**Background**

People who keep small gardens trim the grass that a mower leaves along walls, beds and paths. With ordinary shears they twist the wrist to cut an upright lawn edge, and they tire quickly. We want one-handed grass shears with a cutting head that turns, so that the hand keeps its natural position for both jobs.

**Goals**

- One squeeze cuts at least 110 mm along the blades, and the tips open at least 50 mm to take in tufts.
- The head cuts level and upright to either side, and holds some angles between. Turning it takes 0.3 to 1.2 N m, so that it moves by hand but not by itself.
- Closing the empty shears takes no more than 50 N at mid-grip. The open handles span no more than 100 mm there, for smaller hands.
- The cutting edges have at least 46 HRC. The owner can set the blade pressure, and can take the moving blade out for sharpening.
- A catch on the handle keeps the shears shut in storage. It stands a thumb push of 50 N.

**Constraints**

- Volume: 100,000 a year.
- Overall length: 390 mm at most, open or shut.
- Mass: 400 g at most.
- Strength: a squeeze of 150 N at mid-grip against a jammed blade leaves no lasting bend.
- Environment: wet grass, soil, sunlight and an unheated shed. Clippings must not stop the tool.
- Cost: 5 euros at most for parts and assembly.
- Fasteners that the owner touches are standard metric sizes.

## Design

Directions are as seen from behind, with the blades pointing away.

## From the squeeze to the loads

**1. The jammed blade sizes the tool.** Mid-grip lies 72 mm behind the handle hinge, and the pull on the blade acts 28.5 mm below it. The return spring takes off 32 N at 35 mm. The pull is (150 × 72 − 32 × 35) / 28.5 = 340 N, and every piece from lever to blade has to carry it.

## An upright squeeze, a level cut, and a head that turns

**2. A rod through the swivel axis drives the blade.** Plain scissor handles lie in the plane of the blades, so the head could not turn. A rod 10 mm beside the axis would have to shift 14 mm sideways in a quarter turn. A cable could follow the axis, but it cannot push the blade open and would need a second spring at the head. A rod on the axis works at every angle and pushes as well as pulls.

**3. The blade pivot stands 15 mm left of the axis.** This puts the blade's ear on the rod's line. The ear's radius is 15.4 mm, so a 24° opening takes a 6.4 mm stroke. The lever turns 12.2° and mid-grip moves about 15 mm. A 25 mm ear would need 10.4 mm of stroke and about 25 mm at the hand. The open span would then be about 97 mm, with almost nothing left for play, and the head would be 10 mm wider.

**4. The rod is 4.5 mm cold-drawn C45 wire.** An M5 thread rolls directly on this size. The thread sits in a coupling pinned to the lever. It sets the rod's length at assembly, and afterwards lets the rod turn with the head. A quarter turn shifts the rod by only 0.8 / 4 = 0.2 mm.

## Steel that carries the head past the linkage

**5. Frame and lever are stampings from one 3.04 mm strip.** The strip is S355 in its cold-forming grade S355MC, because the frame's bends have a 3.1 mm inside radius. The frame's arm steps aside to clear the coupling, and its flange bends across in front. The arm sees 340 × 13 / (19.2 × 3.04² / 6) = 149 MPa where it is narrowest. An aluminium casting of that section would have little margin; halving the stress takes a 4.3 mm arm. The cost aim also favours one strip for both pieces.

**6. The swivel bearing is a hollow rivet.** Its step clamps the fixed blade's upturned heel onto the flange, steel on steel, and a wave washer takes up the play. A turned bush with a nut would cost more. The rod runs clear of the 6.8 mm bore. A 4.5 mm ball drops into five flange holes 45° apart, and a peg stops the head 90° each way.

## Edges that press where they cross

**7. Both blades are stainless 420, 1.9 mm thick, at 52 HRC.** Carbon steel reaches the hardness too, but sharpening would strip any coating from the edge that works in wet grass.

**8. The moving blade is bowed and sprung.** Three bends of 0.8° set its free tip 3.8 mm toward the fixed blade. A spring presses the heel down with 67 N, and a dome nut changes this by 8 N a turn. The heel stands 1.6 mm clear of the fixed blade, which makes room for the rod's headed end.

## Handles, return and catch

**9. The grips are ASA with a soft TPE layer.** ASA stands sunlight. The steel tangs end near mid-grip, which saves mass. A 1.3 mm wire spring between the grips gives 32 N open and 56 N shut.

**10. The catch is a steel pin under a 9° ramp on the lever.** Without linkage play the pin would wedge after 4.5 mm of its 7.5 mm slide. The rest can draw the lever 1.4° further, which takes up the 0.85° of play, so the blade stays on its stop.

## Making 100,000 a year

- **Frame, lever, blades:** press tools. This asks for one thickness per piece and round corners. The blades are ground after hardening.
- **Rivets, pins, stud, sleeve, coupling:** cold headed, so their shapes are stepped and round, but for the stud's hexagon. The coupling is then sawn, drilled and tapped.
- **Rod:** thread-rolled, bent and plated. It stays unhardened so that its end can be headed in the ear.
- **Springs:** coiled from hard-drawn stainless 304 wire.
- **Grips:** moulded, with slides for the tang slots. The soft layer is a second shot.
- **Swivel block, shoe, slide pad, cap, button:** moulded in UV-stabilised acetal. Block, cap and button have draft and are cored.
- **Bought:** plain washers M3, M6 and M8, M8 wave washer, 3.2 mm clip, thin M6 nut, self-locking M6 dome nut and 4.5 mm ball. The dome nut must be ordered with a 10 mm deep bore, because the stud reaches 8 mm into it, and 9.5 mm at the firmest setting.

## Order of assembly

1. Rivet the stop pin into the fixed blade. Fit the block with detent spring and ball, greased.
2. Set the head on the flange, add both washers, insert the sleeve and roll its tail over.
3. Put shoe and slide pad on the moving blade. Hook the rod into the ear, then pinch and head it.
4. Feed the rod through the sleeve with the blade rolled up 65° to pass the stop pin, then roll the blade down.
5. Fit stud and thin nut with thread lock, then spring, cap and dome nut.
6. Screw on the greased coupling. Pin and clip the lever to it, then rivet the lever to the frame.
7. Press on the grips, fit the catch, and insert the return spring squeezed.

## Check against the brief

| Target | Verdict |
|---|---|
| Cut 110 mm | Met: about 122 mm, from 32 mm ahead of the pivot to the tip |
| Tips open 50 mm | Met: 60 mm, or 56 mm with all the rod's play against it |
| Level, upright both sides, angles between | Met: 90° each way, five positions |
| Turning torque 0.3 to 1.2 N m | To be tested: the ball gives 26 × tan 43° × 9.5 mm = 0.23 N m; with friction, about 0.7 N m is estimated |
| Closing force 50 N | To be tested: just before the blades are shut, with mid-grip 77 mm behind the hinge, the spring takes 56 × 36 / 77 = 26 N; with blade drag, about 40 N is estimated |
| Span 100 mm | Met: 87 mm |
| Edges 46 HRC | Met: 52 HRC specified |
| Pressure setting, blade removable | Met: dome nut; the blade comes out forward with its rod once coupling and stud are off |
| Catch, 50 N push | To be tested: the button's wall beside its pin is only 0.8 to 1 mm; its stress at 50 N has to be worked out, and the button widened if that is too high |
| Length 390 mm | Met: 343 mm open, 348 mm shut |
| Mass 400 g | Met: rated at 357 g |
| 150 N, jammed | Not shown: the arm's 149 MPa is well under the 355 MPa yield of S355, but the rod must change (see below), and ear, pins and stud still need their sums |
| Weather and clippings | To be tested: blades and coil springs are stainless, frame and linkage are plated; nothing is sealed |
| Metric fasteners | Met: M6 nuts and a 3.2 mm clip |
| 5 euros | Not costed: one strip for frame and lever, headed pins and a riveted swivel serve it, but parts and assembly must be priced before release |

Weak spots that stay open:

- **Rod bend.** It lies 11 mm off the line of pull: 340 × 11 / 8.9 + 21 = about 440 MPa, and near 550 MPa inside the curve. That is close to the wire's yield. Before release the bend must move nearer the line of pull, or the rod must be thicker or of stronger wire.
- **Grip retention.** A 0.09 mm press fit and a 0.6 mm barb are near the scatter of strip and moulding. First articles need pull tests; if grips slip, the barb must grow.
- **Catch side.** The button is on the right, under a left thumb. Right-handed users must reach over or use the other hand. The button must move to the left, unless the buyer agrees to this side.
- **Looseness.** The handle rivet has 0.3 mm end play, and the wave washer can give 0.1 mm before it is flat.

design.py (build123d, millimetres) builds the pieces and their assembly, and ends with product, the parts list, where each made piece names the folder of its shop programs. Its other words: bodies: what moves as one, the first standing still; joins: how the copies of a body hold; joints: a tree, each at 0 in the pose drawn; after: joints that move first; holds_by: the pair that keeps a setting, or hand, or load; stops: copies that meet at the end of a range; loops: pins that close a linkage; followers: pushed along until they touch; springs: their two ends; order: each copy with the way it comes from, and how far; show: about six seconds of the product at work; stands: false if it is held, hung or bolted down; yearly: how many are made in a year; spec: the ratings, loads, sizes and flows of such a product; turn: leaves its place by turning. Part 1 of 2:

FILE: design.py
"""One-handed grass shears with a cutting head that swivels 180 degrees.

The origin is the middle of the frame's flange; y is the swivel axis, and the blades point to -y.
An outline is a list of corners (u, v, radius); side outlines are in (y, z).
"""
from functools import cache
from itertools import accumulate
from math import acos, asin, atan2, cos, degrees, dist, hypot, radians, sin, tan

from build123d import *


def turned(u, v, angle, about=(0, 0)):
    """The point (u, v) of axes that are turned by angle and start at about."""
    c, s = cos(radians(angle)), sin(radians(angle))
    return about[0] + u * c - v * s, about[1] + u * s + v * c


# Stock and fits
PLATE, BLADE = 3.04, 1.9  # 11 and 14 gauge strip
GROUND = 0.1  # taken off the faces that shear
THIN = BLADE - GROUND
PLAY, END_PLAY, TIGHT, DRAFT = 0.2, 0.3, 0.09, 1
AXIS_HEIGHT = 18.5  # over the floor

# Swivel
OCTAGON = 27
HALF, FLAT = OCTAGON / 2, OCTAGON / 2 * tan(radians(22.5))
SWIVEL, INDEX = 90, 45
SLEEVE_BORE, SLEEVE_HEAD, SLEEVE_RIM = 6.8, 11.6, 1  # the rod runs clear of the bore
SLEEVE_D, SLEEVE_GRIP, SLEEVE_TAIL, FLARE = 10.2, 7, 8.3, (10.4, 0.8)  # its step bears on the blade's heel, steel on steel; its rim only keeps the block on
SWIVEL_HOLE = SLEEVE_TAIL + 0.15
WAVE_WASHER, SWIVEL_WASHER, WAVE_GAP = (16, 8.4, 0.5), (16, 8.4, 1.6), 0.6  # DIN 137 and ISO 7089 M8: about 200 N draw the heel onto the flange
SLEEVE_END = PLATE + WAVE_GAP + SWIVEL_WASHER[2] + FLARE[1]
DETENT_R, BALL_AT, PEG_AT = 9.5, 202.5, 67.5  # ball and stop peg, from +x toward +z
BALL, DETENT_HOLE, BALL_POCKET = 4.5, 3.05, 9  # ball, heel and wave washer are packed with lithium grease
BALL_Y = -((BALL / 2) ** 2 - (DETENT_HOLE / 2) ** 2) ** 0.5
BALL_NEST = 1.75  # from the ball's centre to the end of the spring that it sits in
PEG_D, PEG_H = 3.2, 1.5  # half-sheared
BLOCK_LENGTH, BLOCK_SLOPE, BLOCK_CHAMFER, BLOCK_WALL, BLOCK_BLEND = 10, 4, 2.2, 1.6, 3

# Blades
FIXED_Z = -15  # underside of the fixed blade
SOLE_Z, SHEAR_Z = FIXED_Z + BLADE, FIXED_Z + THIN  # its top under the block, and where it is ground
PIVOT, EAR, OPEN = (15, -30), (0, -33.3), 24
EAR_SHUT = turned(EAR[0] - PIVOT[0], EAR[1] - PIVOT[1], -OPEN)  # from the pivot
EAR_HOLE = 5.15
LIFT, STEP_Y, STEP, STEP_BEND = 1.6, -10.5, 10, 20  # the moving blade's heel stands clear of the fixed blade, and slopes down to it from here
# When free it is bowed toward the fixed blade, so that the edges press where they cross. It is drawn as it sits, sprung flat
BOW, BOW_AT = 0.8, (-28, -66, -104)
BEVEL, GROUND_FROM = 30, -9
STOP_AT, STOP_D, STOP_H, STOP_TAIL = (-1.4, -45.8), 5, 5.5, 3.5
SHOULDER = STOP_AT[0] + STOP_D / 2 - PIVOT[0]  # where the shut blade meets the stop pin
HEEL_HALF, HEEL_TOP, HEEL_BEND = 11.7, 7.6, 2.9  # upturned inside the block
HEEL_ROOT = HEEL_BEND + BLADE
FIXED_EDGE = (16, -106, 600, -54)  # crown x, crown y, radius, y at which the bevel starts; it lies underneath
MOVING_EDGE = (-13.7, -40, 900, -20.5)
FIXED_OUTLINE = [(-HEEL_HALF, -HEEL_ROOT, 0), (-HEEL_HALF, -8, 20), (-3.5, -130, 900), (5.5, -188, 3), (10.5, -188, 1.5), (19.2, -121, 600),
                 (13.7, -52, 3), (23.5, -39, 10), (23.5, -11, 6), (HEEL_HALF, -10, 3), (HEEL_HALF, -HEEL_ROOT, 0)]
MOVING_OUTLINE = [(9, 17.2, 7), (-10, 17.2, 4), (-26, -1.5, 5.1), (-13.3, -2.1, 2), (-13.1, -7, 10), (-11.3, -12.4, 2), (SHOULDER, -14.9, 1.5),
                  (SHOULDER, -21, 0), (-14.7, -84, 900), (-6.4, -156, 1.2), (-1.9, -156, 3), (9.5, -78, 750)]

# Blade pivot
BOLT, BOLT_BLANK, BOLT_THREAD, BOLT_AF = 6, 5.35, 13, 10  # M6 x 1 at both ends of the stud
STUD_D, COLLAR, STUD_HEX = 8, (11.4, 1.2), 3.5  # the blade turns on the stud itself, and can lift by PLAY until the collar holds it
STUD_NUT = 3  # ISO 4035 M6 under the fixed blade, set with thread lock: with it off, the stud lifts out and frees the moving blade
SHOE_PEG, SHOE_PEG_AT = 4, (0, 11.5)  # keys shoe and slide pad to the blade
SHOE_T, SHOE_SEAT = 3, 2
SHOE_OUTLINE = [(9, -9, 8.8), (9, 17.3, 6), (-9.4, 17.3, 2), (-8.8, -9, 8.8)]
SLIDE_PAD = (8.5, 16)  # between centres, width: it lies under the heel
SHOE_Z = SHEAR_Z + LIFT + BLADE
NUT_Z = 2.8  # the nut rides on the cap and sets the blade pressure: 67 N as drawn, 8 N a turn, 1.5 turns each way
NUT_GRIP, NUT_BORE = 8, 10  # the stud passes through the nut's nylon ring, and stays clear of its dome at each setting
CAP_D, CAP_TOP, CAP_H, CAP_WALL, NUT_WELL = 19.5, 5.2, 9.4, 1.6, 12.4
CAP_BOSS = (9, 3.5)  # finds the stud before the spring is pressed
SEAT_Z = SHOE_Z + SHOE_T - SHOE_SEAT

# Handles and linkage
HINGE, CROSS_PIN = (23, 30), (18.5, 0)
RIVET_D, RIVET_TAIL, RIVET_HEAD = 6.2, 5, (11.5, 2)
WASHER = (12, 6.4, 1.6)  # ISO 7089 M6
WASHER_T = WASHER[2]
PIN_D, PIN_HEAD = 4, (8, 1.4)
CLIP, CLIP_MOUTH = (7, 3.2, 0.6), 2.7  # DIN 6799 3.2 on the cross pin
COUPLING_D, COUPLING_END, CLEVIS = 9, 22.4, (3.4, 13.5)  # slot width and y of its floor
ROD_D, ROD_KINK, ROD_RISE, HOOK_LEAN, ROD_BEND = 4.5, -12.5, 12, 12, 8
ROD_M, ROD_PITCH, ROD_END, ROD_THREAD = 5, 0.8, 12.5, 8  # M5, rolled and greased: it sets the rod's length, and lets it turn with the head
HOOK_HEAD, HOOK_PLAY, SWAGE = (7, 1.1), 0.15, (6, 1.9, 1.5)  # the hook is headed under the ear; above it, it is pinched to a swell (span, radius, height)
EAR_Z = SHOE_Z - BLADE / 2
CRANK, LINK = dist(HINGE, CROSS_PIN), dist(CROSS_PIN, (EAR[1], EAR_Z))
REACH = (HINGE[0] - PIVOT[1] - EAR_SHUT[1], HINGE[1] - EAR_Z)  # from the shut ear to the hinge
# The play of the pins, 0.45 along the rod, adds 0.85 degrees to this squeeze; the lock's ramp takes that up
SQUEEZE = degrees(acos((CRANK**2 + hypot(*REACH) ** 2 - LINK**2) / (2 * CRANK * hypot(*REACH)))
                  - atan2(*REACH) + atan2(HINGE[0] - CROSS_PIN[0], HINGE[1] - CROSS_PIN[1]))

# Lock: u runs along the slide and v across it, from the hinge
LOCK_ANGLE, LOCK_U, LOCK_V, LOCK_STROKE, LOCK_PIN = 32, 22, 3.5, 7.5, 3
LOCK = Plane((0, *HINGE), x_dir=(0, *turned(1, 0, LOCK_ANGLE)), z_dir=(1, 0, 0))
BUTTON, BUTTON_V, RECESS = (16, 12, 7.5), 7, 2.5
LOCK_HEAD, LOCK_WASHER, LOCK_GRIP = (7, 1), (7, 3.2, 0.5), 5  # an ISO 7089 M3 washer; the pin is knurled in the button
# The lever's tooth is a self-locking ramp. Without play the pin wedges under it after LOCK_HOME; the rest of the stroke draws the lever 1.4 degrees further
RAMP, LOCK_HOME = 9, 4.5
TOOTH = [(*turned(along, (LOCK_PIN + PLAY) / 2 + above, LOCK_ANGLE - SQUEEZE + RAMP, turned(LOCK_U - LOCK_HOME, LOCK_V, LOCK_ANGLE - SQUEEZE, HINGE)), radius)
         for along, above, radius in ((-5.5, 0, 1.5), (2.5, 0, 1.5), (1.6, 4.8, 2.5))]

# Tangs: root, angle, length, widths. The grips are pushed on warm, and a barb catches in a window of each
BARB, WINDOW = [(14.6, 0, 0), (14.6, 0.6, 0.2), (19, 0, 0)], (14.4, 20.2, 10)


def tang(root, angle, length, wide, narrow, barbed=0):
    """A tapered tang, from its lower root to its upper one, with a barb below (-1) or above (+1)."""
    return [(*turned(u, side * ((wide - (wide - narrow) * u / length) / 2 + rise), angle, root), r)
            for side in (-1, 1) for u, rise, r in [(0, 0, 0), *(BARB if side == barbed else ()), (length, 0, 3)][::-side]]


UPPER_TANG, LOWER_TANG = ((47.3, 52.8), 22, 50, 12, 9), ((38.5, 6.7), -3, 56, 13, 9)
FRAME_BEND, ARM_X, ARM_TOP, ARM_BOTTOM, FOLD_Z, JOGGLE = 3.1, 14.5, 5.6, -15, 18.5, 45
FLANGE_ROOT = FRAME_BEND + PLATE
FRAME_OUTLINE = [(FLANGE_ROOT, ARM_BOTTOM, 0), (31, -6.5, 5), (31, 24, 6), (45, 39.5, 6), (47.7, 46.5, 1.5), *tang(*UPPER_TANG, -1), (14, 45.5, 7), (12, 24, 20),
                 (12, ARM_TOP, 2), (FLANGE_ROOT, ARM_TOP, 0)]
FLANGE_OUTLINE = [(ARM_X - FLANGE_ROOT, ARM_BOTTOM, 0), (FLAT, ARM_BOTTOM, 1.5), (-FLAT, -HALF, 1.5), (-HALF, -FLAT, 1.5), (-HALF, FLAT, 1.5), (-FLAT, HALF, 1.5),
                  (FLAT, HALF, 1.5), (ARM_X - FLANGE_ROOT, HALF + FLAT - ARM_X + FLANGE_ROOT, 1.5), (ARM_X - FLANGE_ROOT, ARM_TOP, 0)]
EMBOSS = (14, 18, 135)  # the lever's head is pressed aside between these radii, over half a turn from this angle
LEVER_OUTLINE = [(13.7, -5, 4.6), (32, -4, 6), (36, 0.3, 2), *tang(*LOWER_TANG, 1), (35.3, 13.4, 1.4), (37.5, 19, 10), (37.5, 31, 5),
                 *TOOTH, (30.3, 45.4, 2), (28.3, 39.7, 1.5), (12.5, 41.3, 10.5), (12.5, 25, 12), (17.3, 13, 8), (16.5, 7.5, 4), (13.7, 1, 4.6)]

# Grips: rows (y, z, how far the side face stands in from this outline)
GRIP_HALF, SKIN = 9, 1.5
LOCK_HEAD_X = GRIP_HALF - LOCK_HEAD[1]
UPPER_ROWS = ((17.3, 46, 3), (19.8, 54, 3.5), (26, 61, 4), (34, 63.7, 4.5), (45, 65.7, 7), (59, 70, 8), (83, 77.7, 8), (104, 83, 7.5), (118, 85.3, 6),
              (127, 85.7, 3.8), (132.3, 83.7, 3), (134, 79.3, 3), (131, 75.3, 3.3), (123, 72, 4), (107, 66, 4), (90, 59.5, 4), (76, 52.7, 4), (64, 43.3, 4),
              (54, 36.3, 4), (43, 32.8, 3.5), (33, 33, 3), (24.5, 36.8, 2.5), (19, 40.7, 2.4))
LOWER_ROWS = ((36.3, 6, 2.5), (36.8, 12.5, 2.5), (40.5, 16, 2.5), (50, 16.5, 2.5), (62, 16.5, 2.5), (72, 14.5, 2.5), (82, 12.6, 2.5), (98, 10.8, 2.5), (116, 8.8, 2.5),
              (135, 5.8, 2.5), (147, 2.7, 2.5), (153.5, -1.5, 3), (154.5, -7, 3), (149.5, -10.5, 3.5), (142, -9.8, 4), (132, -7.6, 4.5), (116, -6.3, 4.5), (100, -6, 4.5),
              (86, -6.7, 4.5), (74, -6.8, 4.5), (64, -4.2, 4.5), (54, -3.8, 4), (45, -3.8, 3.5), (39.5, -3.2, 3), (36.7, 0, 2.5))
UPPER_PAD = [(35, 75, 0), (35, 58, 3), (44, 57, 3), (66, 64.7, 0), (95, 74, 0), (126, 82, 2), (126, 98, 0)]
LOWER_PAD = [(42, -20, 0), (42, 0.5, 1), (62, 1, 0), (94, -1.8, 0), (131, -3.5, 0), (147.5, -7.3, 2), (147.5, -20, 0)]
UPPER_RIBS = (36, 73, 9.5, 3, 25, (1.5, 3, 3, 1.5, -0.5, -2.5, -5, -8, -10.5))  # angle, first place, pitch, width, length, tips
LOWER_RIBS = (-23, 41.3, 11.5, 2.7, -22, (31.5, 36.5, 39, 42, 46, 49, 52, 54.5, 56))
UPPER_AT, LOWER_AT = (Pos(0, *root) * Rot(angle, 0, 0) for root, angle, *_ in (UPPER_TANG, LOWER_TANG))
# Along (u) and across (v) each tang: grooves (x from, x to, u from, u to, v of the floor) core the grips out and key the pads
UPPER_GROOVES = [(-5.7, -2, 0.5, 8, -6), (-5.7, -2, 10, 18, -8.7), (-5.7, -2, 20, 51, -6.7), (4.6, 6.1, 0.5, 25, -6.2), (4.6, 6.1, 27, 51, -5.3), (-5.5, -1.4, 52.5, 82, -6.7), (1.4, 5.5, 52.5, 82, -6.7)]
TAIL_POCKETS = [(-4.8, -1, 80, 87, -2), (1, 4.8, 80, 87, -2)]
SEAT_POCKETS = [(-5.6, 5.6, -4, 2, -8), (-0.5, 4.5, 11, 23, -7.5)]  # left open, before and behind the spring
LOWER_GROOVES = [(*sorted((side * x0, side * x1)), *rest) for side in (-1, 1)
                 for x0, x1, *rest in ((3.3, 5.6, 2.5, 30.5, 6), (3.3, 5.6, 32.5, 57.5, 4.2), (1.4, 5.5, 59, 80, 3), (1.4, 5.5, 82, 99, 1))]
LOWER_GROOVES += [(-5.3, 5.3, 101, 106, -0.5), (-5, 5, 108, 112.5, -2.5)]
HOLLOW, HOLLOW_HALF = [(-22.5, 7.8, 2), (-16, 11.7, 3), (-1.5, 9.3, 1), (-1, -50, 0), (-34, -50, 0), (-33, -8.5, 0)], 4.5  # under the upper grip's head
SPRING_FOOT, SPRING_HEAD = (56, 14), (60, 45.5)  # the floors of its seats
SPRING_LEAN = degrees(atan2(SPRING_HEAD[0] - SPRING_FOOT[0], SPRING_HEAD[1] - SPRING_FOOT[1]))
DOT_U, DOT_D = 103.5, 3.2  # the lower pad shows through its grip

# Springs: wire, outer, active coils, free length, fitted length
RETURN_SPRING = (1.3, 10.8, 9, 41.5, dist(SPRING_FOOT, SPRING_HEAD))
PRESSURE_SPRING = (1.6, 15, 3, 18.4, NUT_Z - CAP_WALL - SEAT_Z)
DETENT_SPRING = (0.8, 4.5, 3, 6.7, BALL_POCKET + BALL_Y - BALL_NEST)
LOCK_SPRING = (0.6, 5.5, 3, 8, LOCK_HEAD_X - PLATE - LOCK_WASHER[2])


def outline(corners):
    """The face inside a list of corners."""
    with BuildSketch() as sketch:
        with BuildLine():
            FilletPolyline([c[:2] for c in corners], radius=[c[2] for c in corners], close=True)
        make_face()
    face = sketch.face()
    return face if face.normal_at().Z > 0 else -face


def prism(face, plane, start, end):
    return Solid.extrude(plane.offset(start) * face, plane.z_dir * (end - start))


def spun(corners):
    """A round piece about z, from its half section (r, z, radius)."""
    return Solid.revolve(Plane.XZ * outline(corners), 360, Axis.Z)


def bevel(edge, side, z, rise):
    """What grinding takes off an edge that faces side (+1 is +x): a cone about the centre of the edge's arc."""
    x, y, radius, start = edge
    width, first = BLADE / tan(radians(BEVEL)), degrees(asin((start - y) / radius))
    wedge = outline([(radius - 2 * width, 2 * rise * BLADE, 0), (radius + width, -rise * BLADE, 0), (radius + width, 2 * rise * BLADE, 0)])
    ring = Solid.revolve(Plane.XZ * wedge, 14, Axis.Z)
    return Pos(x - side * radius, y, z) * Rot(0, 0, first - 14 if side > 0 else 180 - first) * ring


def heel_face():
    """The fixed blade's upturned heel in (x, z): two shoulders for the stop peg, and a notch for the ball."""
    ends = [turned(r, side * PEG_D / 2, PEG_AT + side * SWIVEL) for side in (1, -1) for r in (0, OCTAGON)]
    with BuildSketch() as heel:
        Polygon(ends[0], ends[1], (-OCTAGON, -OCTAGON), (OCTAGON, -OCTAGON), ends[3], align=None)
        with Locations((0, FIXED_Z + HEEL_ROOT)):
            Rectangle(2 * HEEL_HALF, OCTAGON, align=(Align.CENTER, Align.MIN), mode=Mode.INTERSECT)
        Circle(HEEL_TOP)
        with Locations(turned(DETENT_R + BALL, 0, BALL_AT)):
            SlotCenterToCenter(2 * BALL, BALL + PLAY, rotation=BALL_AT, mode=Mode.SUBTRACT)
        fillet([v for v in heel.vertices() if v.Y > FIXED_Z + HEEL_ROOT + 1 and hypot(v.X, v.Y) > HEEL_TOP - 0.1], 1)
        Circle(SWIVEL_HOLE / 2, mode=Mode.SUBTRACT)
    return heel.face()


def fixed_face():
    with BuildSketch() as blank:
        add(outline(FIXED_OUTLINE))
        with Locations(PIVOT):
            Circle(BOLT / 2 + 0.05, mode=Mode.SUBTRACT)
        with Locations(STOP_AT):
            Circle(STOP_TAIL / 2 + 0.05, mode=Mode.SUBTRACT)
    return blank.face()


def elbow(plane, radius, thickness, start, end, quadrant):
    """A right-angled bend about the plane's normal."""
    with BuildSketch() as ring:
        Circle(radius + thickness)
        Circle(radius, mode=Mode.SUBTRACT)
        Rectangle(2 * (radius + thickness), 2 * (radius + thickness), align=quadrant, mode=Mode.INTERSECT)
    return prism(ring.face(), plane, start, end)


def make_fixed_blade():
    with BuildPart() as blade:
        add(prism(fixed_face(), Plane.XY, FIXED_Z, SOLE_Z))
        add(elbow(Plane.YZ.shift_origin((0, -HEEL_ROOT, FIXED_Z + HEEL_ROOT)), HEEL_BEND, BLADE, -HEEL_HALF, HEEL_HALF, (Align.MIN, Align.MAX)))
        add(prism(heel_face(), Plane.XZ, 0, BLADE))
        with Locations((0, GROUND_FROM, SHEAR_Z)):
            Box(60, 200, BLADE, align=(Align.CENTER, Align.MAX, Align.MIN), mode=Mode.SUBTRACT)
        add(bevel(FIXED_EDGE, 1, SHEAR_Z, -1), mode=Mode.SUBTRACT)
    return blade.part


def moving_face():
    with BuildSketch() as blank:
        add(outline(MOVING_OUTLINE))
        for place, d in (((0, 0), STUD_D + 0.15), (EAR_SHUT, EAR_HOLE), (SHOE_PEG_AT, SHOE_PEG + END_PLAY)):
            with Locations(place):
                Circle(d / 2, mode=Mode.SUBTRACT)
    return blank.face()


def make_moving_blade():
    foot, shift = STEP_Y - (LIFT + GROUND) / tan(radians(STEP)), BLADE * tan(radians(STEP / 2))
    section = [(30, LIFT, 0), (STEP_Y, LIFT, STEP_BEND), (foot, -GROUND, STEP_BEND + BLADE), (-170, -GROUND, 0),
               (-170, THIN, 0), (foot - shift, THIN, STEP_BEND), (STEP_Y - shift, LIFT + BLADE, STEP_BEND + BLADE), (30, LIFT + BLADE, 0)]
    with BuildPart() as blade:
        extrude(moving_face(), LIFT + 2 * BLADE, dir=(0, 0, 1))
        add(prism(outline(section), Plane.YZ, -30, 30), mode=Mode.INTERSECT)
        add(bevel(MOVING_EDGE, -1, 0, 1), mode=Mode.SUBTRACT)
    return blade.part


def lock_slot(width, length, aside=0):
    """A slot in side view, along the travel of the lock pin."""
    with BuildSketch() as slot:
        with Locations(turned(LOCK_U - LOCK_STROKE / 2, LOCK_V + aside, LOCK_ANGLE, HINGE)):
            SlotOverall(length, width, rotation=LOCK_ANGLE)
    return slot.face()


def cheek_face():
    with BuildSketch() as cheek:
        add(outline(FRAME_OUTLINE))
        with Locations(HINGE):
            Circle(RIVET_TAIL / 2 + 0.05, mode=Mode.SUBTRACT)
        add(lock_slot(LOCK_PIN + PLAY, LOCK_STROKE + LOCK_PIN + PLAY, PLAY / 2), mode=Mode.SUBTRACT)  # the pin lies against the side that takes its load
    return cheek.face()


def flange_face():
    with BuildSketch() as flange:
        add(outline(FLANGE_OUTLINE))
        Circle(SWIVEL_HOLE / 2, mode=Mode.SUBTRACT)
        with PolarLocations(DETENT_R, 2 * SWIVEL // INDEX + 1, BALL_AT - SWIVEL, 2 * SWIVEL, endpoint=True):
            Circle(DETENT_HOLE / 2, mode=Mode.SUBTRACT)
    return flange.face()


def make_frame():
    """Tang and cheek, a joggle out to the arm, and the flange that is bent across in front."""
    shift, drop, outer = ARM_X - PLATE, PLATE * tan(radians(JOGGLE / 2)), FRAME_BEND + PLATE
    low = FOLD_Z - shift / tan(radians(JOGGLE))
    section = [(0, 90, 0), (0, FOLD_Z, outer), (shift, low, FRAME_BEND), (shift, -20, 0), (ARM_X, -20, 0), (ARM_X, low + drop, outer), (PLATE, FOLD_Z + drop, FRAME_BEND), (PLATE, 90, 0)]
    with BuildPart() as frame:
        add(prism(cheek_face(), Plane.YZ, -1, ARM_X + 1))
        add(prism(outline(section), Plane.XZ, -120, 0), mode=Mode.INTERSECT)
        add(elbow(Plane.XY.shift_origin((ARM_X - FLANGE_ROOT, FLANGE_ROOT, 0)), FRAME_BEND, PLATE, ARM_BOTTOM, ARM_TOP, (Align.MIN, Align.MAX)))
        add(prism(flange_face(), Plane.XZ, -PLATE, 0))
        x, z = turned(DETENT_R, 0, PEG_AT)
        peg = Plane((x, 0, z), z_dir=(0, -1, 0))
        add(Solid.make_cylinder(PEG_D / 2, PEG_H, peg))
        add(Solid.make_cylinder(PEG_D / 2, PEG_H, peg.offset(-PLATE)), mode=Mode.SUBTRACT)
    return frame.part


def emboss(face):
    """All that lies beyond one face of the lever's sheet (-1 or +1 along x): round below the hinge, and running out straight above it."""
    shift = face * PLATE / 2 * tan(atan2(PLATE / 2, EMBOSS[1] - EMBOSS[0]) / 2)
    head, rest = (face - 1) * PLATE / 2, face * PLATE / 2
    half = [(0, face * 15, 0), (0, head, 0), (EMBOSS[0] - shift, head, 5 - face * PLATE / 2), (EMBOSS[1] - shift, rest, 5 + face * PLATE / 2), (90, rest, 0), (90, face * 15, 0)]
    with BuildPart() as tool:
        revolve(Plane.XZ * outline(half), Axis.Z, 180)
        extrude(tool.faces().filter_by(Plane.XZ), 90, dir=(0, -1, 0))
    return Plane((0, *HINGE), x_dir=(0, *turned(1, 0, EMBOSS[2])), z_dir=(1, 0, 0)) * tool.part


def lever_face():
    with BuildSketch() as lever:
        add(outline(LEVER_OUTLINE))
        for place, d in ((HINGE, RIVET_D), (CROSS_PIN, PIN_D)):
            with Locations(place):
                Circle((d + PLAY) / 2, mode=Mode.SUBTRACT)
    return lever.face()

def make_lever():
    with BuildPart() as lever:
        add(prism(lever_face(), Plane.YZ, -2 * PLATE, PLATE))
        add([emboss(-1), emboss(1)], mode=Mode.SUBTRACT)
    return lever.part


def bend_room():
    """The notch under the block through which the fixed blade bends up."""
    with BuildPart() as room:
        with BuildSketch(Plane.XY.offset(SOLE_Z + 2.5)):
            Trapezoid(2 * (HALF - BLOCK_WALL) + 0.5, HEEL_ROOT, 87, rotation=180, align=(Align.CENTER, Align.MIN))
        extrude(amount=-OCTAGON)
    return room.part


def make_block():
    """A cover over the heel, cored from behind, with a boss for the sleeve and a pocket for the detent."""
    front = Plane((0, -BLOCK_LENGTH, 0), z_dir=(0, *turned(-1, 0, -BLOCK_SLOPE)))
    right = [(HALF - 1.1, SOLE_Z), (HALF, SOLE_Z + 1.1), (HALF, FLAT), (FLAT, HALF)]
    back = Plane.XZ.offset(PLAY / 2)
    with BuildSketch(back) as shape:
        Polygon(*right, *((-x, z) for x, z in right[::-1]), align=None)
        fillet([v for v in shape.vertices() if v.Y > 0], BLOCK_BLEND)
    with BuildPart() as core:
        extrude(offset(shape.sketch, -BLOCK_WALL, kind=Kind.INTERSECTION, mode=Mode.PRIVATE), 2 * BLOCK_LENGTH, taper=DRAFT / 2)
        split(bisect_by=front.offset(-2.6), keep=Keep.BOTTOM)
        with BuildSketch(Plane.XZ.offset(BLADE + PLAY / 2)):
            Circle(HEEL_TOP - 0.3)
            with Locations(turned(DETENT_R + 1, 0, BALL_AT)):
                SlotCenterToCenter(5, BALL + 2.6, rotation=BALL_AT)
        extrude(amount=BLOCK_LENGTH, taper=-DRAFT, mode=Mode.SUBTRACT)
    with BuildPart() as block:
        extrude(shape.sketch, 2 * BLOCK_LENGTH, taper=DRAFT / 2)
        split(bisect_by=front, keep=Keep.BOTTOM)
        chamfer([e for e in block.faces().sort_by(Axis.Y)[0].edges() if e.center().Z > SOLE_Z + 2], BLOCK_CHAMFER)
        with BuildSketch(back):  # lips beside the blade's bend
            with Locations([(side * (HALF - BLOCK_WALL / 2), SOLE_Z + 0.5) for side in (1, -1)]):
                Rectangle(BLOCK_WALL, 2.4)
        extrude(amount=BLADE)
        add(core.part, mode=Mode.SUBTRACT)
        add(bend_room(), mode=Mode.SUBTRACT)
        add(Solid.make_cylinder((SLEEVE_D + PLAY) / 2, OCTAGON, Plane.XZ), mode=Mode.SUBTRACT)
        add(Solid.make_cone(SLEEVE_HEAD / 2 + 0.2, SLEEVE_HEAD / 2 + 0.4, BLOCK_LENGTH, Plane.XZ.offset(SLEEVE_GRIP)), mode=Mode.SUBTRACT)
        x, z = turned(DETENT_R, 0, BALL_AT)
        add(Solid.make_cone(BALL / 2 + 0.2, BALL / 2 + 0.1, BALL_POCKET, Plane.XZ.shift_origin((x, 0, z))), mode=Mode.SUBTRACT)
    return block.part


def make_shoe():
    with BuildPart() as shoe:
        extrude(outline(SHOE_OUTLINE), SHOE_T)
        fillet(shoe.edges().group_by(Axis.Z)[-1], 0.7)
        with Locations((0, 0, SHOE_T)):
            Cylinder(PRESSURE_SPRING[1] / 2 + PLAY, 2 * SHOE_SEAT, mode=Mode.SUBTRACT)
        with Locations(SHOE_PEG_AT):
            Cylinder(SHOE_PEG / 2, BLADE + LIFT - 0.5, align=(Align.CENTER, Align.CENTER, Align.MAX))
        Cylinder((COLLAR[0] + END_PLAY) / 2, 4 * SHOE_T, mode=Mode.SUBTRACT)
    return shoe.part


def make_slide_pad():
    with BuildPart() as slide:
        with BuildSketch():
            with Locations((0, SLIDE_PAD[0] / 2)):
                SlotCenterToCenter(*SLIDE_PAD, rotation=90)
            Circle((STUD_D + END_PLAY) / 2, mode=Mode.SUBTRACT)
            with Locations(SHOE_PEG_AT):
                Circle((SHOE_PEG + END_PLAY) / 2, mode=Mode.SUBTRACT)
        extrude(amount=LIFT)
    return slide.part


def make_cap():
    """Its origin lies under the nut."""
    top, r, lean = CAP_TOP - NUT_Z, CAP_D / 2, CAP_H * tan(radians(DRAFT))
    hole, boss, foot = (BOLT + END_PLAY) / 2, CAP_BOSS[0] / 2, -CAP_WALL - CAP_BOSS[1]
    return spun([(hole, 0, 0), (NUT_WELL / 2 - 0.1, 0, 0.2), (NUT_WELL / 2, top, 0.4), (r - lean, top, 1.2), (r, top - CAP_H, 0), (r - CAP_WALL, top - CAP_H, 0),
                 (r - CAP_WALL - lean, -CAP_WALL, 0.2), (boss + 0.1, -CAP_WALL, 0.2), (boss, foot, 0), (hole + 0.1, foot, 0.5)])


def button_at(u=0):
    return LOCK * Pos(LOCK_U + u, BUTTON_V, RECESS - GRIP_HALF)


def make_button():
    """A ribbed ridge for the thumb. It stands on z = 0 and rises toward -z."""
    length, width, height = BUTTON
    crest, foot, ribs = 2.5, RECESS + 1, 5
    slope = [(crest + (length / 2 - crest) * k / (2 * ribs), -height + (height - foot) * k / (2 * ribs) + 0.35 * (k % 2) * (k < 2 * ribs), 0) for k in range(2 * ribs + 1)]
    ridge = [*slope, (length / 2, 1, 0), (-length / 2, 1, 0), *((-u, z, r) for u, z, r in slope[::-1])]
    with BuildPart() as core:
        with BuildSketch():
            RectangleRounded(length - 3.6, width - 3.6, 3)
        extrude(amount=-height, taper=DRAFT)
        add(prism(outline([(-length, 9, 0), (-crest, 2.2 - height, 0), (crest, 2.2 - height, 0), (length, 9, 0)]), Plane.XZ, -width, width), mode=Mode.INTERSECT)
        with Locations((0, LOCK_V - BUTTON_V)):
            Cone(LOCK_PIN + 0.4, LOCK_PIN + 0.2, height, align=(Align.CENTER, Align.CENTER, Align.MAX), mode=Mode.SUBTRACT)
    with BuildPart() as button:
        with BuildSketch():
            RectangleRounded(length, width, 4.5)
        extrude(amount=-height - 1, taper=3)
        add(prism(outline(ridge), Plane.XZ, -width, width), mode=Mode.INTERSECT)
        add(core.part, mode=Mode.SUBTRACT)
        with Locations((0, LOCK_V - BUTTON_V)):
            Cylinder((LOCK_PIN - TIGHT) / 2, 2 * LOCK_GRIP + 1, mode=Mode.SUBTRACT)
    return button.part


@cache
def shell(rows, wall=0):
    """The +x half of a grip, wall under its skin: the side outline is drawn in as it nears the flat side face."""
    points = [Vector(0, y, z) for y, z, _ in rows]
    places = [0, *accumulate((b - a).length for a, b in zip(points, points[1:] + points[:1]))]
    crown = Edge.make_spline(points, periodic=True, parameters=places)
    inward = [crown.tangent_at(p).cross(Vector(1, 0, 0)) for p in points]
    sections = []
    for across, fall in ((0, 0), (0.3, 0.04), (0.58, 0.17), (0.8, 0.38), (0.94, 0.66), (1, 1)):
        loop = [p + n * (wall + (row[2] - wall) * fall) + Vector((GRIP_HALF - wall) * across, 0, 0) for p, n, row in zip(points, inward, rows)]
        sections.append(Wire(Edge.make_spline(loop, periodic=True, parameters=places)))
    return Solid.make_loft(sections)


def pad_room(rows, back, ribs):
    """The +x half of the room that the soft pad takes out of a grip: its back and its ribs, down to the skin's depth."""
    angle, first, pitch, width, length, tips = ribs
    with BuildSketch() as shape:
        add(outline(back))
        for k, tip in enumerate(tips):
            with Locations(turned(first + k * pitch, tip + length / 2, angle)):
                RectangleRounded(width, abs(length), 0.5, rotation=angle)
    return prism(shape.face(), Plane.YZ, 0, GRIP_HALF + 1) - shell(rows, SKIN)


def groove(x0, x1, u0, u1, floor, rise):
    with BuildPart() as blade:
        with BuildSketch(Plane.XY.offset(floor)):
            with Locations(((x0 + x1) / 2, (u0 + u1) / 2)):
                Rectangle(x1 - x0, u1 - u0)
        with BuildSketch(Plane.XY.offset(floor + rise)):
            with Locations(((x0 + x1) / 2, (u0 + u1) / 2)):
                Rectangle(x1 - x0 + DRAFT, u1 - u0 + DRAFT)
        loft(ruled=True)
    return blade.part


def grooves(place, sizes, rise):
    return [place * groove(*size, rise) for size in sizes]


def upper_cores():
    return [*grooves(UPPER_AT, UPPER_GROOVES, 45), *grooves(UPPER_AT, TAIL_POCKETS, -45)]


def lower_cores():
    return [*grooves(LOWER_AT, LOWER_GROOVES, -45), LOWER_AT * Pos(0, DOT_U, 2) * Cone(DOT_D / 2 + 0.1, DOT_D / 2, 8)]


def spring_seat(end, way, angle, depth=50):
    """A pocket for one end of the return spring. It flares from the spring's axis to the square of the tang, along which its core draws."""
    radius, fan = RETURN_SPRING[1] / 2 + 0.3, depth * tan(radians(SPRING_LEAN + angle)) / 2
    with BuildPart() as seat:
        with BuildSketch():
            Circle(radius)
        with BuildSketch(Plane.XY.offset(way * depth)):
            with Locations((0, -way * fan)):
                Ellipse(radius + 2, radius + 2 + fan)
        loft(ruled=True)
        if way < 0:  # a peg inside the coil
            Cone(1.9, 3.9, 3.3, align=(Align.CENTER, Align.CENTER, Align.MAX), mode=Mode.SUBTRACT)
    return Pos(0, *end) * Rot(-SPRING_LEAN, 0, 0) * seat.part


def window(place, side, x):
    """The hole in which a tang's barb catches, from the plate's -x face at x."""
    start, end, height = WINDOW
    return place * Pos(x + PLATE / 2, (start + end) / 2, side * height / 2) * Box(PLATE - TIGHT, end - start, height)


def upper_seat():
    return spring_seat(SPRING_HEAD, -1, UPPER_TANG[1])


def lower_seat():
    return spring_seat(SPRING_FOOT, 1, LOWER_TANG[1]) + window(LOWER_AT, 1, -PLATE / 2)


def hollows():
    taper = outline([(-HOLLOW_HALF - 1, -50, 0), (HOLLOW_HALF + 1, -50, 0), (HOLLOW_HALF, 15, 0), (-HOLLOW_HALF, 15, 0)])
    head = prism(outline(HOLLOW), Plane.YZ, -GRIP_HALF, GRIP_HALF) & prism(taper, Plane.XZ, 0, 50)
    return [UPPER_AT * head, *grooves(UPPER_AT, SEAT_POCKETS, -45), window(UPPER_AT, -1, 0)]


def socket(root, angle, length, wide, narrow, x):
    """The slot that grips a tang, from the plate's -x face at x."""
    lead = [(*turned(-60, side * (wide / 2 + 1), angle, root), 0) for side in (1, -1)]
    return prism(outline(tang(root, angle, length + 0.5, wide - TIGHT, narrow - TIGHT) + lead), Plane.YZ, x + TIGHT / 2, x + PLATE - TIGHT / 2)


def upper_slot():
    """The tang's slot, and in front of it the mouth for cheek and lever."""
    root, angle = UPPER_TANG[:2]
    mouth = [(*turned(u, v, angle, root), 0) for u, v in ((-60, -14.5), (-21, -13.5), (-21, 6.3), (-60, 7.3))]
    return prism(outline(mouth), Plane.YZ, -PLATE - 0.3, PLATE + 0.3) + socket(*UPPER_TANG, 0)


def lower_slot():
    return socket(*LOWER_TANG, -PLATE / 2)


def lock_rooms():
    """The button's recess; behind it the slot for the lock pin and on the far side the room for its head and spring."""
    with BuildSketch(button_at(-LOCK_STROKE / 2)) as recess:
        RectangleRounded(BUTTON[0] + LOCK_STROKE + 1, BUTTON[1] + 0.5, 4.8)
    return [extrude(recess.sketch, -2 * RECESS, taper=-DRAFT), prism(lock_slot(LOCK_PIN + 0.5, LOCK_STROKE + LOCK_PIN + 0.6), Plane.YZ, -GRIP_HALF, GRIP_HALF),
            extrude(Plane.YZ.offset(PLATE) * lock_slot(LOCK_HEAD[0] + 1, LOCK_STROKE + LOCK_HEAD[0] + 1), GRIP_HALF, taper=-DRAFT)]


def grip(rows, back, ribs, rooms):
    half = shell(rows) - pad_room(rows, back, ribs)
    with BuildPart() as body:
        add([half, half.mirror(Plane.YZ)])
        add(rooms, mode=Mode.SUBTRACT)
    return body.part


def pad(rows, back, ribs, cores):
    room, skin = pad_room(rows, back, ribs), shell(rows)
    right, left = (skin & room.fuse(*tools) for tools in (cores, [c.mirror(Plane.YZ) for c in cores]))
    return right + left.mirror(Plane.YZ)


def make_upper_grip():
    return grip(UPPER_ROWS, UPPER_PAD, UPPER_RIBS, [upper_slot(), *hollows(), upper_seat(), *lock_rooms(), *upper_cores()])


def make_upper_pad():
    return pad(UPPER_ROWS, UPPER_PAD, UPPER_RIBS, upper_cores())


def make_lower_grip():
    return grip(LOWER_ROWS, LOWER_PAD, LOWER_RIBS, [lower_slot(), lower_seat(), *lower_cores()])


def make_lower_pad():
    return pad(LOWER_ROWS, LOWER_PAD, LOWER_RIBS, lower_cores())


def rod_path(tip):
    """The rod's corners in side view, from its thread to a tip that lies so far past the middle of the ear."""
    hook = Axis((EAR[1], EAR_Z, 0), (*turned(0, 1, -HOOK_LEAN), 0))
    top = hook.intersect(Axis((ROD_KINK, 0, 0), (*turned(-1, 0, -ROD_RISE), 0)))
    return [(ROD_END, 0), (ROD_KINK, 0), (top.X, top.Y), turned(0, -tip, -HOOK_LEAN, (EAR[1], EAR_Z))]


def bent_rod(tip):
    with BuildPart() as rod:
        with BuildLine(Plane.YZ):
            FilletPolyline(rod_path(tip), radius=ROD_BEND)
        with BuildSketch(Plane.XZ.offset(-ROD_END)):
            Circle(ROD_D / 2)
        sweep()
        add(Solid.make_cylinder(ROD_M / 2, ROD_THREAD, Plane.XZ.offset(-ROD_END)))
    return rod.part


def make_rod():
    (head, height), (span, swell, above), reach = HOOK_HEAD, SWAGE, BLADE / 2 + HOOK_PLAY
    with BuildPart() as rod:
        add(bent_rod(reach + height / 2))
        with Locations((*EAR, EAR_Z - reach - height)):
            add(spun(stepped((head, height, 0.4))))
        with Locations(Pos(0, EAR[1] + (BLADE / 2 + above) * tan(radians(HOOK_LEAN)), SHOE_Z + above) * Rot(-HOOK_LEAN, 0, 0)):
            with GridLocations(span - 2 * swell, 0, 2, 1):
                Sphere(swell)
            with GridLocations(0, ROD_D + 1.6 * swell, 1, 2):  # the marks of the pinching jaws
                Sphere(swell, mode=Mode.SUBTRACT)
    return rod.part


def make_coupling():
    """A clevis along z, tapped for the rod; z is the tool's y."""
    r, front = COUPLING_D / 2, SLEEVE_END
    with BuildPart() as coupling:
        add(spun([(ROD_M / 2, front, 0), (r, front, 0.3), (r, COUPLING_END, 0.5), (0, COUPLING_END, 0), (0, CLEVIS[1] + 2, 0), (ROD_M / 2, CLEVIS[1] + 2, 0)]))
        with Locations((0, 0, CLEVIS[1])):
            Box(2 * COUPLING_D, CLEVIS[0], COUPLING_END, align=(Align.CENTER, Align.CENTER, Align.MIN), mode=Mode.SUBTRACT)
        with Locations((0, 0, CROSS_PIN[0])):
            Cylinder(PIN_D / 2 + 0.05, 2 * COUPLING_D, rotation=(90, 0, 0), mode=Mode.SUBTRACT)
    return coupling.part


def stepped(*steps, bore=0):
    """The half section of a headed piece that starts at z = 0 and has steps (diameter, length, radius of the free corners)."""
    tops = [0, *accumulate(length for _, length, _ in steps)]
    sizes = [bore, *(d for d, _, _ in steps), bore]
    rim = [(d / 2, tops[k + end], r * (d > sizes[k + 2 * end])) for k, (d, _, r) in enumerate(steps) for end in (0, 1)]
    return [(bore / 2, 0, 0), *rim, (bore / 2, tops[-1], 0)]


RIVET_STEPS = [(*RIVET_HEAD, 0.6), (RIVET_D, WASHER_T + PLATE + END_PLAY, 0), (RIVET_TAIL, PLATE, 0), (7.5, 1.6, 0.6)]
CROSS_PIN_STEPS = [(*PIN_HEAD, 0.5), (PIN_D, COUPLING_D + PLAY, 0), (CLIP[1], CLIP[2] + 0.05, 0), (PIN_D, 1.3, 0.2)]
STOP_STEPS = [(STOP_D, STOP_H, 0.5), (STOP_TAIL, THIN, 0), (5.2, 1.2, 0.5)]
SLEEVE_STEPS = [(SLEEVE_HEAD, SLEEVE_RIM, 0.3), (SLEEVE_D, SLEEVE_GRIP - BLADE, 0), (SLEEVE_TAIL, BLADE + SLEEVE_END - FLARE[1], 0), (*FLARE, 0.3)]
STUD_TOP = NUT_Z + NUT_GRIP - SHOE_Z - PLAY - COLLAR[1] - STUD_HEX  # from its tip to the hexagon
STUD_STEPS = [(BOLT, BOLT_THREAD, 0.3), (BOLT_BLANK, STUD_TOP - BOLT_THREAD, 0), (COLLAR[0], STUD_HEX + COLLAR[1], 0.3), (STUD_D, LIFT + BLADE + PLAY, 0.2),
              (BOLT_BLANK, 1, 0), (BOLT, AXIS_HEIGHT + SHEAR_Z - 1, 0.3)]
LOCK_PIN_STEPS = [(*LOCK_HEAD, 0.3), (LOCK_PIN, LOCK_HEAD_X + GRIP_HALF - RECESS + LOCK_GRIP, 0.4)]


def make_rivet():
    return spun(stepped(*RIVET_STEPS))


def make_cross_pin():
    return spun(stepped(*CROSS_PIN_STEPS))


def make_stop_pin():
    return spun(stepped(*STOP_STEPS))


def make_sleeve(steps=SLEEVE_STEPS):
    return spun(stepped(*steps, bore=SLEEVE_BORE))


def make_stud():
    with BuildPart() as stud:
        add(spun(stepped(*STUD_STEPS)))
        with BuildSketch(Plane.XY.offset(STUD_TOP)):
            Circle(COLLAR[0])
            RegularPolygon(BOLT_AF / 2, 6, major_radius=False, mode=Mode.SUBTRACT)
        extrude(amount=STUD_HEX, mode=Mode.SUBTRACT)
    return stud.part


def make_lock_pin():
    return spun(stepped(*LOCK_PIN_STEPS))


def ring(outer, bore, length):
    with BuildPart() as part:
        with BuildSketch():
            Circle(outer / 2)
            Circle(bore / 2, mode=Mode.SUBTRACT)
        extrude(amount=length)
    return part.part


def make_spring(wire, outer, coils, free, fitted):
    return ring(outer, outer - 2 * wire, fitted)


def make_clip():
    with BuildPart() as clip:
        add(ring(*CLIP))
        Box(CLIP[0], CLIP_MOUTH, 2 * CLIP[2], align=(Align.MAX, Align.CENTER, Align.CENTER), mode=Mode.SUBTRACT)
    return clip.part


def nut(height, *crown):
    """An M6 hexagon of that height, and the half section of what stands on it."""
    with BuildPart() as part:
        with BuildSketch():
            RegularPolygon(BOLT_AF / 2, 6, major_radius=False)
        extrude(amount=12)
        add(spun([(3, 0, 0), (5, 0, 0), (6, 0.8, 0), (6, height - 0.8, 0), (5, height, 0), *crown]), mode=Mode.INTERSECT)
    return part.part


def make_stud_nut():
    return nut(STUD_NUT, (3, STUD_NUT, 0))


def make_dome_nut():
    """DIN 986 M6: its nylon ring keeps the setting."""
    return nut(4.5, (4.8, 4.5, 0), (4.8, 6.5, 0.4), (4.2, 6.5, 0), (4.2, 12, 4.1), (0, 12, 0), (0, NUT_BORE, 0), (3, NUT_BORE, 0))


def at(x, y, z):
    return [x, y, z + AXIS_HEIGHT]


BALL_X, BALL_Z = turned(DETENT_R, 0, BALL_AT)
LOCK_AT = turned(LOCK_U, LOCK_V, LOCK_ANGLE, HINGE)
FEED_IN = 65  # the rod is fed into the sleeve with its blade rolled up so far, to pass the stop pin

if __name__ == "__main__":
    tool = Pos(0, 0, AXIS_HEIGHT)
    to_x, to_y = Rot(0, 90, 0), Rot(-90, 0, 0)
    assembly = Compound(children=[
        tool * make_frame(),  # Frame-1
        tool * make_lever(),  # Lever-1
        tool * Pos(-PLATE - WASHER_T - END_PLAY - RIVET_HEAD[1], *HINGE) * to_x * make_rivet(),  # Handle rivet-1
        tool * Pos(-PLATE - WASHER_T, *HINGE) * to_x * ring(*WASHER),  # Washer-1
        tool * make_upper_grip(),  # Upper grip-1
        tool * make_upper_pad(),  # Upper pad-1
        tool * make_lower_grip(),  # Lower grip-1
        tool * make_lower_pad(),  # Lower pad-1
        tool * Pos(0, *SPRING_FOOT) * Rot(-SPRING_LEAN, 0, 0) * make_spring(*RETURN_SPRING),  # Return spring-1
        tool * button_at() * make_button(),  # Lock button-1
        tool * Pos(GRIP_HALF, *LOCK_AT) * Rot(0, -90, 0) * make_lock_pin(),  # Lock pin-1
        tool * Pos(PLATE, *LOCK_AT) * to_x * ring(*LOCK_WASHER),  # Lock washer-1
        tool * Pos(PLATE + LOCK_WASHER[2], *LOCK_AT) * to_x * make_spring(*LOCK_SPRING),  # Lock spring-1
        tool * to_y * Rot(0, 0, 90) * make_coupling(),  # Coupling-1
        tool * Pos(-COUPLING_D / 2 - PIN_HEAD[1], *CROSS_PIN) * to_x * make_cross_pin(),  # Cross pin-1
        tool * Pos(COUPLING_D / 2 + PLAY, *CROSS_PIN) * Rot(0, -90, 0) * Pos(0, 0, -CLIP[2]) * make_clip(),  # Clip-1
        tool * make_rod(),  # Pull rod-1
        tool * Pos(0, -SLEEVE_GRIP - SLEEVE_RIM, 0) * to_y * make_sleeve(),  # Sleeve-1
        tool * Pos(0, PLATE, 0) * to_y * ring(*WAVE_WASHER),  # Wave washer-1
        tool * Pos(0, PLATE + WAVE_GAP, 0) * to_y * ring(*SWIVEL_WASHER),  # Swivel washer-1
        tool * make_block(),  # Swivel block-1
        tool * Pos(BALL_X, BALL_Y, BALL_Z) * Sphere(BALL / 2),  # Detent ball-1
        tool * Pos(BALL_X, -BALL_POCKET, BALL_Z) * to_y * make_spring(*DETENT_SPRING),  # Detent spring-1
        tool * make_fixed_blade(),  # Fixed blade-1
        tool * Pos(*STOP_AT, SHEAR_Z + STOP_H) * Rot(180, 0, 0) * make_stop_pin(),  # Stop pin-1
        tool * Pos(*PIVOT, NUT_Z + NUT_GRIP) * Rot(180, 0, 0) * make_stud(),  # Pivot stud-1
        tool * Pos(*PIVOT, FIXED_Z - STUD_NUT) * make_stud_nut(),  # Stud nut-1
        tool * Pos(*PIVOT, SHEAR_Z) * Rot(0, 0, OPEN) * make_slide_pad(),  # Slide pad-1
        tool * Pos(*PIVOT, SHEAR_Z) * Rot(0, 0, OPEN) * make_moving_blade(),  # Moving blade-1
        tool * Pos(*PIVOT, SHOE_Z) * Rot(0, 0, OPEN) * make_shoe(),  # Shoe-1
        tool * Pos(*PIVOT, SEAT_Z) * make_spring(*PRESSURE_SPRING),  # Pressure spring-1
        tool * Pos(*PIVOT, NUT_Z) * make_cap(),  # Spring cap-1
        tool * Pos(*PIVOT, NUT_Z) * make_dome_nut(),  # Dome nut-1
    ])


def made(folder, material, finish, **more):
    return {"folder": folder, "material": material, "finish": finish, **more}


GREEN, ORANGE, YELLOW, PLATED = "#1c8a3c plastic", "#ff9412 plastic", "#ffbe14 plastic", "zinc steel"
product = {
    "name": "Swivel grass shears",
    "yearly": 100000,
    "pieces": {  # the acetal is a UV-stabilised grade, and the 304 is hard-drawn spring wire
        "Frame": made("frame", "structural steel S355", PLATED),
        "Lever": made("lever", "structural steel S355", PLATED),
        "Handle rivet": made("handle_rivet", "cold-heading steel C10C", PLATED, set=True),
        "Washer": {"bought": "ISO7089 M6"},
        "Upper grip": made("upper_grip", "ASA", GREEN),
        "Upper pad": made("upper_pad", "TPE", ORANGE),
        "Lower grip": made("lower_grip", "ASA", GREEN),
        "Lower pad": made("lower_pad", "TPE", ORANGE),
        "Return spring": made("return_spring", "stainless steel 304", "stainless steel"),
        "Lock button": made("lock_button", "acetal (POM)", YELLOW),
        "Lock pin": made("lock_pin", "cold-heading steel C10C", PLATED),
        "Lock washer": {"bought": "ISO7089 M3"},
        "Lock spring": made("lock_spring", "stainless steel 304", "stainless steel"),
        "Coupling": made("coupling", "cold-heading steel C10C", PLATED, threads=[{"male": False, "d": ROD_M, "pitch": ROD_PITCH, "from": [0, 0, SLEEVE_END], "to": [0, 0, CLEVIS[1]]}]),
        "Cross pin": made("cross_pin", "cold-heading steel C10C", PLATED),
        "Clip": {"bought": "DIN6799 3.2", "finish": PLATED},
        "Pull rod": made("pull_rod", "steel C45", PLATED, set=True, threads=[{"male": True, "d": ROD_M, "pitch": ROD_PITCH, "from": [0, ROD_END, 0], "to": [0, ROD_END - ROD_THREAD, 0]}]),
        "Sleeve": made("sleeve", "cold-heading steel C10C", PLATED, set=True),
        "Wave washer": {"bought": "DIN137 M8", "finish": PLATED},
        "Swivel washer": {"bought": "ISO7089 M8"},
        "Swivel block": made("swivel_block", "acetal (POM)", YELLOW),
        "Detent ball": {"bought": f"BALL {BALL}", "material": "stainless steel 420"},
        "Detent spring": made("detent_spring", "stainless steel 304", "stainless steel"),
        "Fixed blade": made("fixed_blade", "stainless steel 420", "stainless steel"),
        "Stop pin": made("stop_pin", "cold-heading steel C10C", PLATED, set=True),
        "Pivot stud": made("pivot_stud", "bolt steel 23MnB4", PLATED),
        "Stud nut": {"bought": "ISO4035 M6"},
        "Slide pad": made("slide_pad", "acetal (POM)", YELLOW),
        "Moving blade": made("moving_blade", "stainless steel 420", "stainless steel"),
        "Shoe": made("shoe", "acetal (POM)", YELLOW),
        "Pressure spring": made("pressure_spring", "stainless steel 304", "stainless steel"),
        "Spring cap": made("spring_cap", "acetal (POM)", YELLOW),
        "Dome nut": {"bought": "self-locking dome nut DIN 986 M6, nylon insert", "finish": PLATED, "material": "mild steel S235",
                     "threads": [{"male": False, "d": BOLT, "pitch": 1, "from": [0, 0, 0], "to": [0, 0, NUT_BORE]}]},
    },
    "stands": False,
    "bodies": {
        "frame": ["Frame-1"],
        "lever": ["Lever-1", "Lower grip-1", "Lower pad-1"],
        "coupling": ["Coupling-1", "Cross pin-1", "Clip-1"],
        "rod": ["Pull rod-1"],
        "head": ["Fixed blade-1", "Swivel block-1", "Stop pin-1", "Pivot stud-1", "Stud nut-1", "Pressure spring-1", "Spring cap-1", "Dome nut-1", "Detent spring-1"],
        "blade": ["Moving blade-1", "Shoe-1", "Slide pad-1"],
        "ball": ["Detent ball-1"],
        "lock": ["Lock button-1", "Lock pin-1", "Lock washer-1", "Lock spring-1"],
    },
    "joins": [["Handle rivet-1", "Frame-1", "stake"], ["Sleeve-1", "Swivel washer-1", "stake"], ["Clip-1", "Cross pin-1", "snap"], ["Stop pin-1", "Fixed blade-1", "stake"],
              ["Lock pin-1", "Lock button-1", "press"], ["Upper grip-1", "Frame-1", "press"], ["Lower grip-1", "Lever-1", "press"],
              ["Upper grip-1", "Frame-1", "snap"], ["Lower grip-1", "Lever-1", "snap"], ["Upper pad-1", "Upper grip-1", "overmould"], ["Lower pad-1", "Lower grip-1", "overmould"]],
    "joints": [
        {"name": "squeeze", "type": "hinge", "on": "frame", "moves": "lever", "at": at(0, *HINGE), "axis": [1, 0, 0], "range": [0, SQUEEZE], "after": {"swivel": 0}},
        {"name": "swivel", "type": "hinge", "on": "frame", "moves": "head", "at": at(0, 0, 0), "axis": [0, 1, 0], "range": [-SWIVEL, SWIVEL], "after": {"squeeze": 0}, "holds_by": ["Detent ball-1", "Frame-1"]},
        {"name": "cut", "type": "hinge", "on": "head", "moves": "blade", "at": at(*PIVOT, SHEAR_Z), "axis": [0, 0, -1], "range": [-1, OPEN + 0.1]},
        {"name": "clevis", "type": "hinge", "on": "lever", "moves": "coupling", "at": at(0, *CROSS_PIN), "axis": [1, 0, 0], "range": [-SQUEEZE - 1, 1]},
        {"name": "twist", "type": "screw", "on": "coupling", "moves": "rod", "at": at(0, ROD_END, 0), "axis": [0, 1, 0], "pitch": ROD_PITCH, "range": [-SWIVEL - 5, SWIVEL + 5]},
        {"name": "detent", "type": "slide", "on": "head", "moves": "ball", "at": at(BALL_X, BALL_Y, BALL_Z), "axis": [0, -1, 0], "range": [0, BALL / 2 + BALL_Y]},
        {"name": "lock", "type": "slide", "on": "frame", "moves": "lock", "at": at(0, *LOCK_AT), "axis": list(-LOCK.x_dir), "range": [0, LOCK_HOME],
         "after": {"squeeze": SQUEEZE, "swivel": 0}, "holds_by": ["Lock washer-1", "Frame-1"]},
    ],
    # The hook turns and rocks in the ear, between its head and its swell
    "loops": [{"between": ["rod", "blade"], "type": "ball", "at": at(*EAR, EAR_Z), "axis": [0, 0, 1]}],
    "followers": [{"joint": "detent", "between": ["Detent ball-1", "Frame-1"], "toward": -1}],
    "stops": [{"joint": "squeeze", "at": 0, "between": ["Coupling-1", "Sleeve-1"]}, {"joint": "squeeze", "at": SQUEEZE, "between": ["Moving blade-1", "Stop pin-1"]},
              *({"joint": "swivel", "at": end, "between": ["Fixed blade-1", "Frame-1"]} for end in (-SWIVEL, SWIVEL)),
              {"joint": "lock", "at": 0, "between": ["Lock pin-1", "Frame-1"]}, {"joint": "lock", "at": LOCK_HOME, "between": ["Lock pin-1", "Lever-1"]}],
    "springs": [{"copy": "Return spring-1", "from": ["lever", at(0, *SPRING_FOOT)], "to": ["frame", at(0, *SPRING_HEAD)]},
                {"copy": "Pressure spring-1", "from": ["blade", at(*PIVOT, SEAT_Z)], "to": ["head", at(*PIVOT, NUT_Z - CAP_WALL)]},
                {"copy": "Detent spring-1", "from": ["head", at(BALL_X, -BALL_POCKET, BALL_Z)], "to": ["ball", at(BALL_X, BALL_Y - BALL_NEST, BALL_Z)]}],
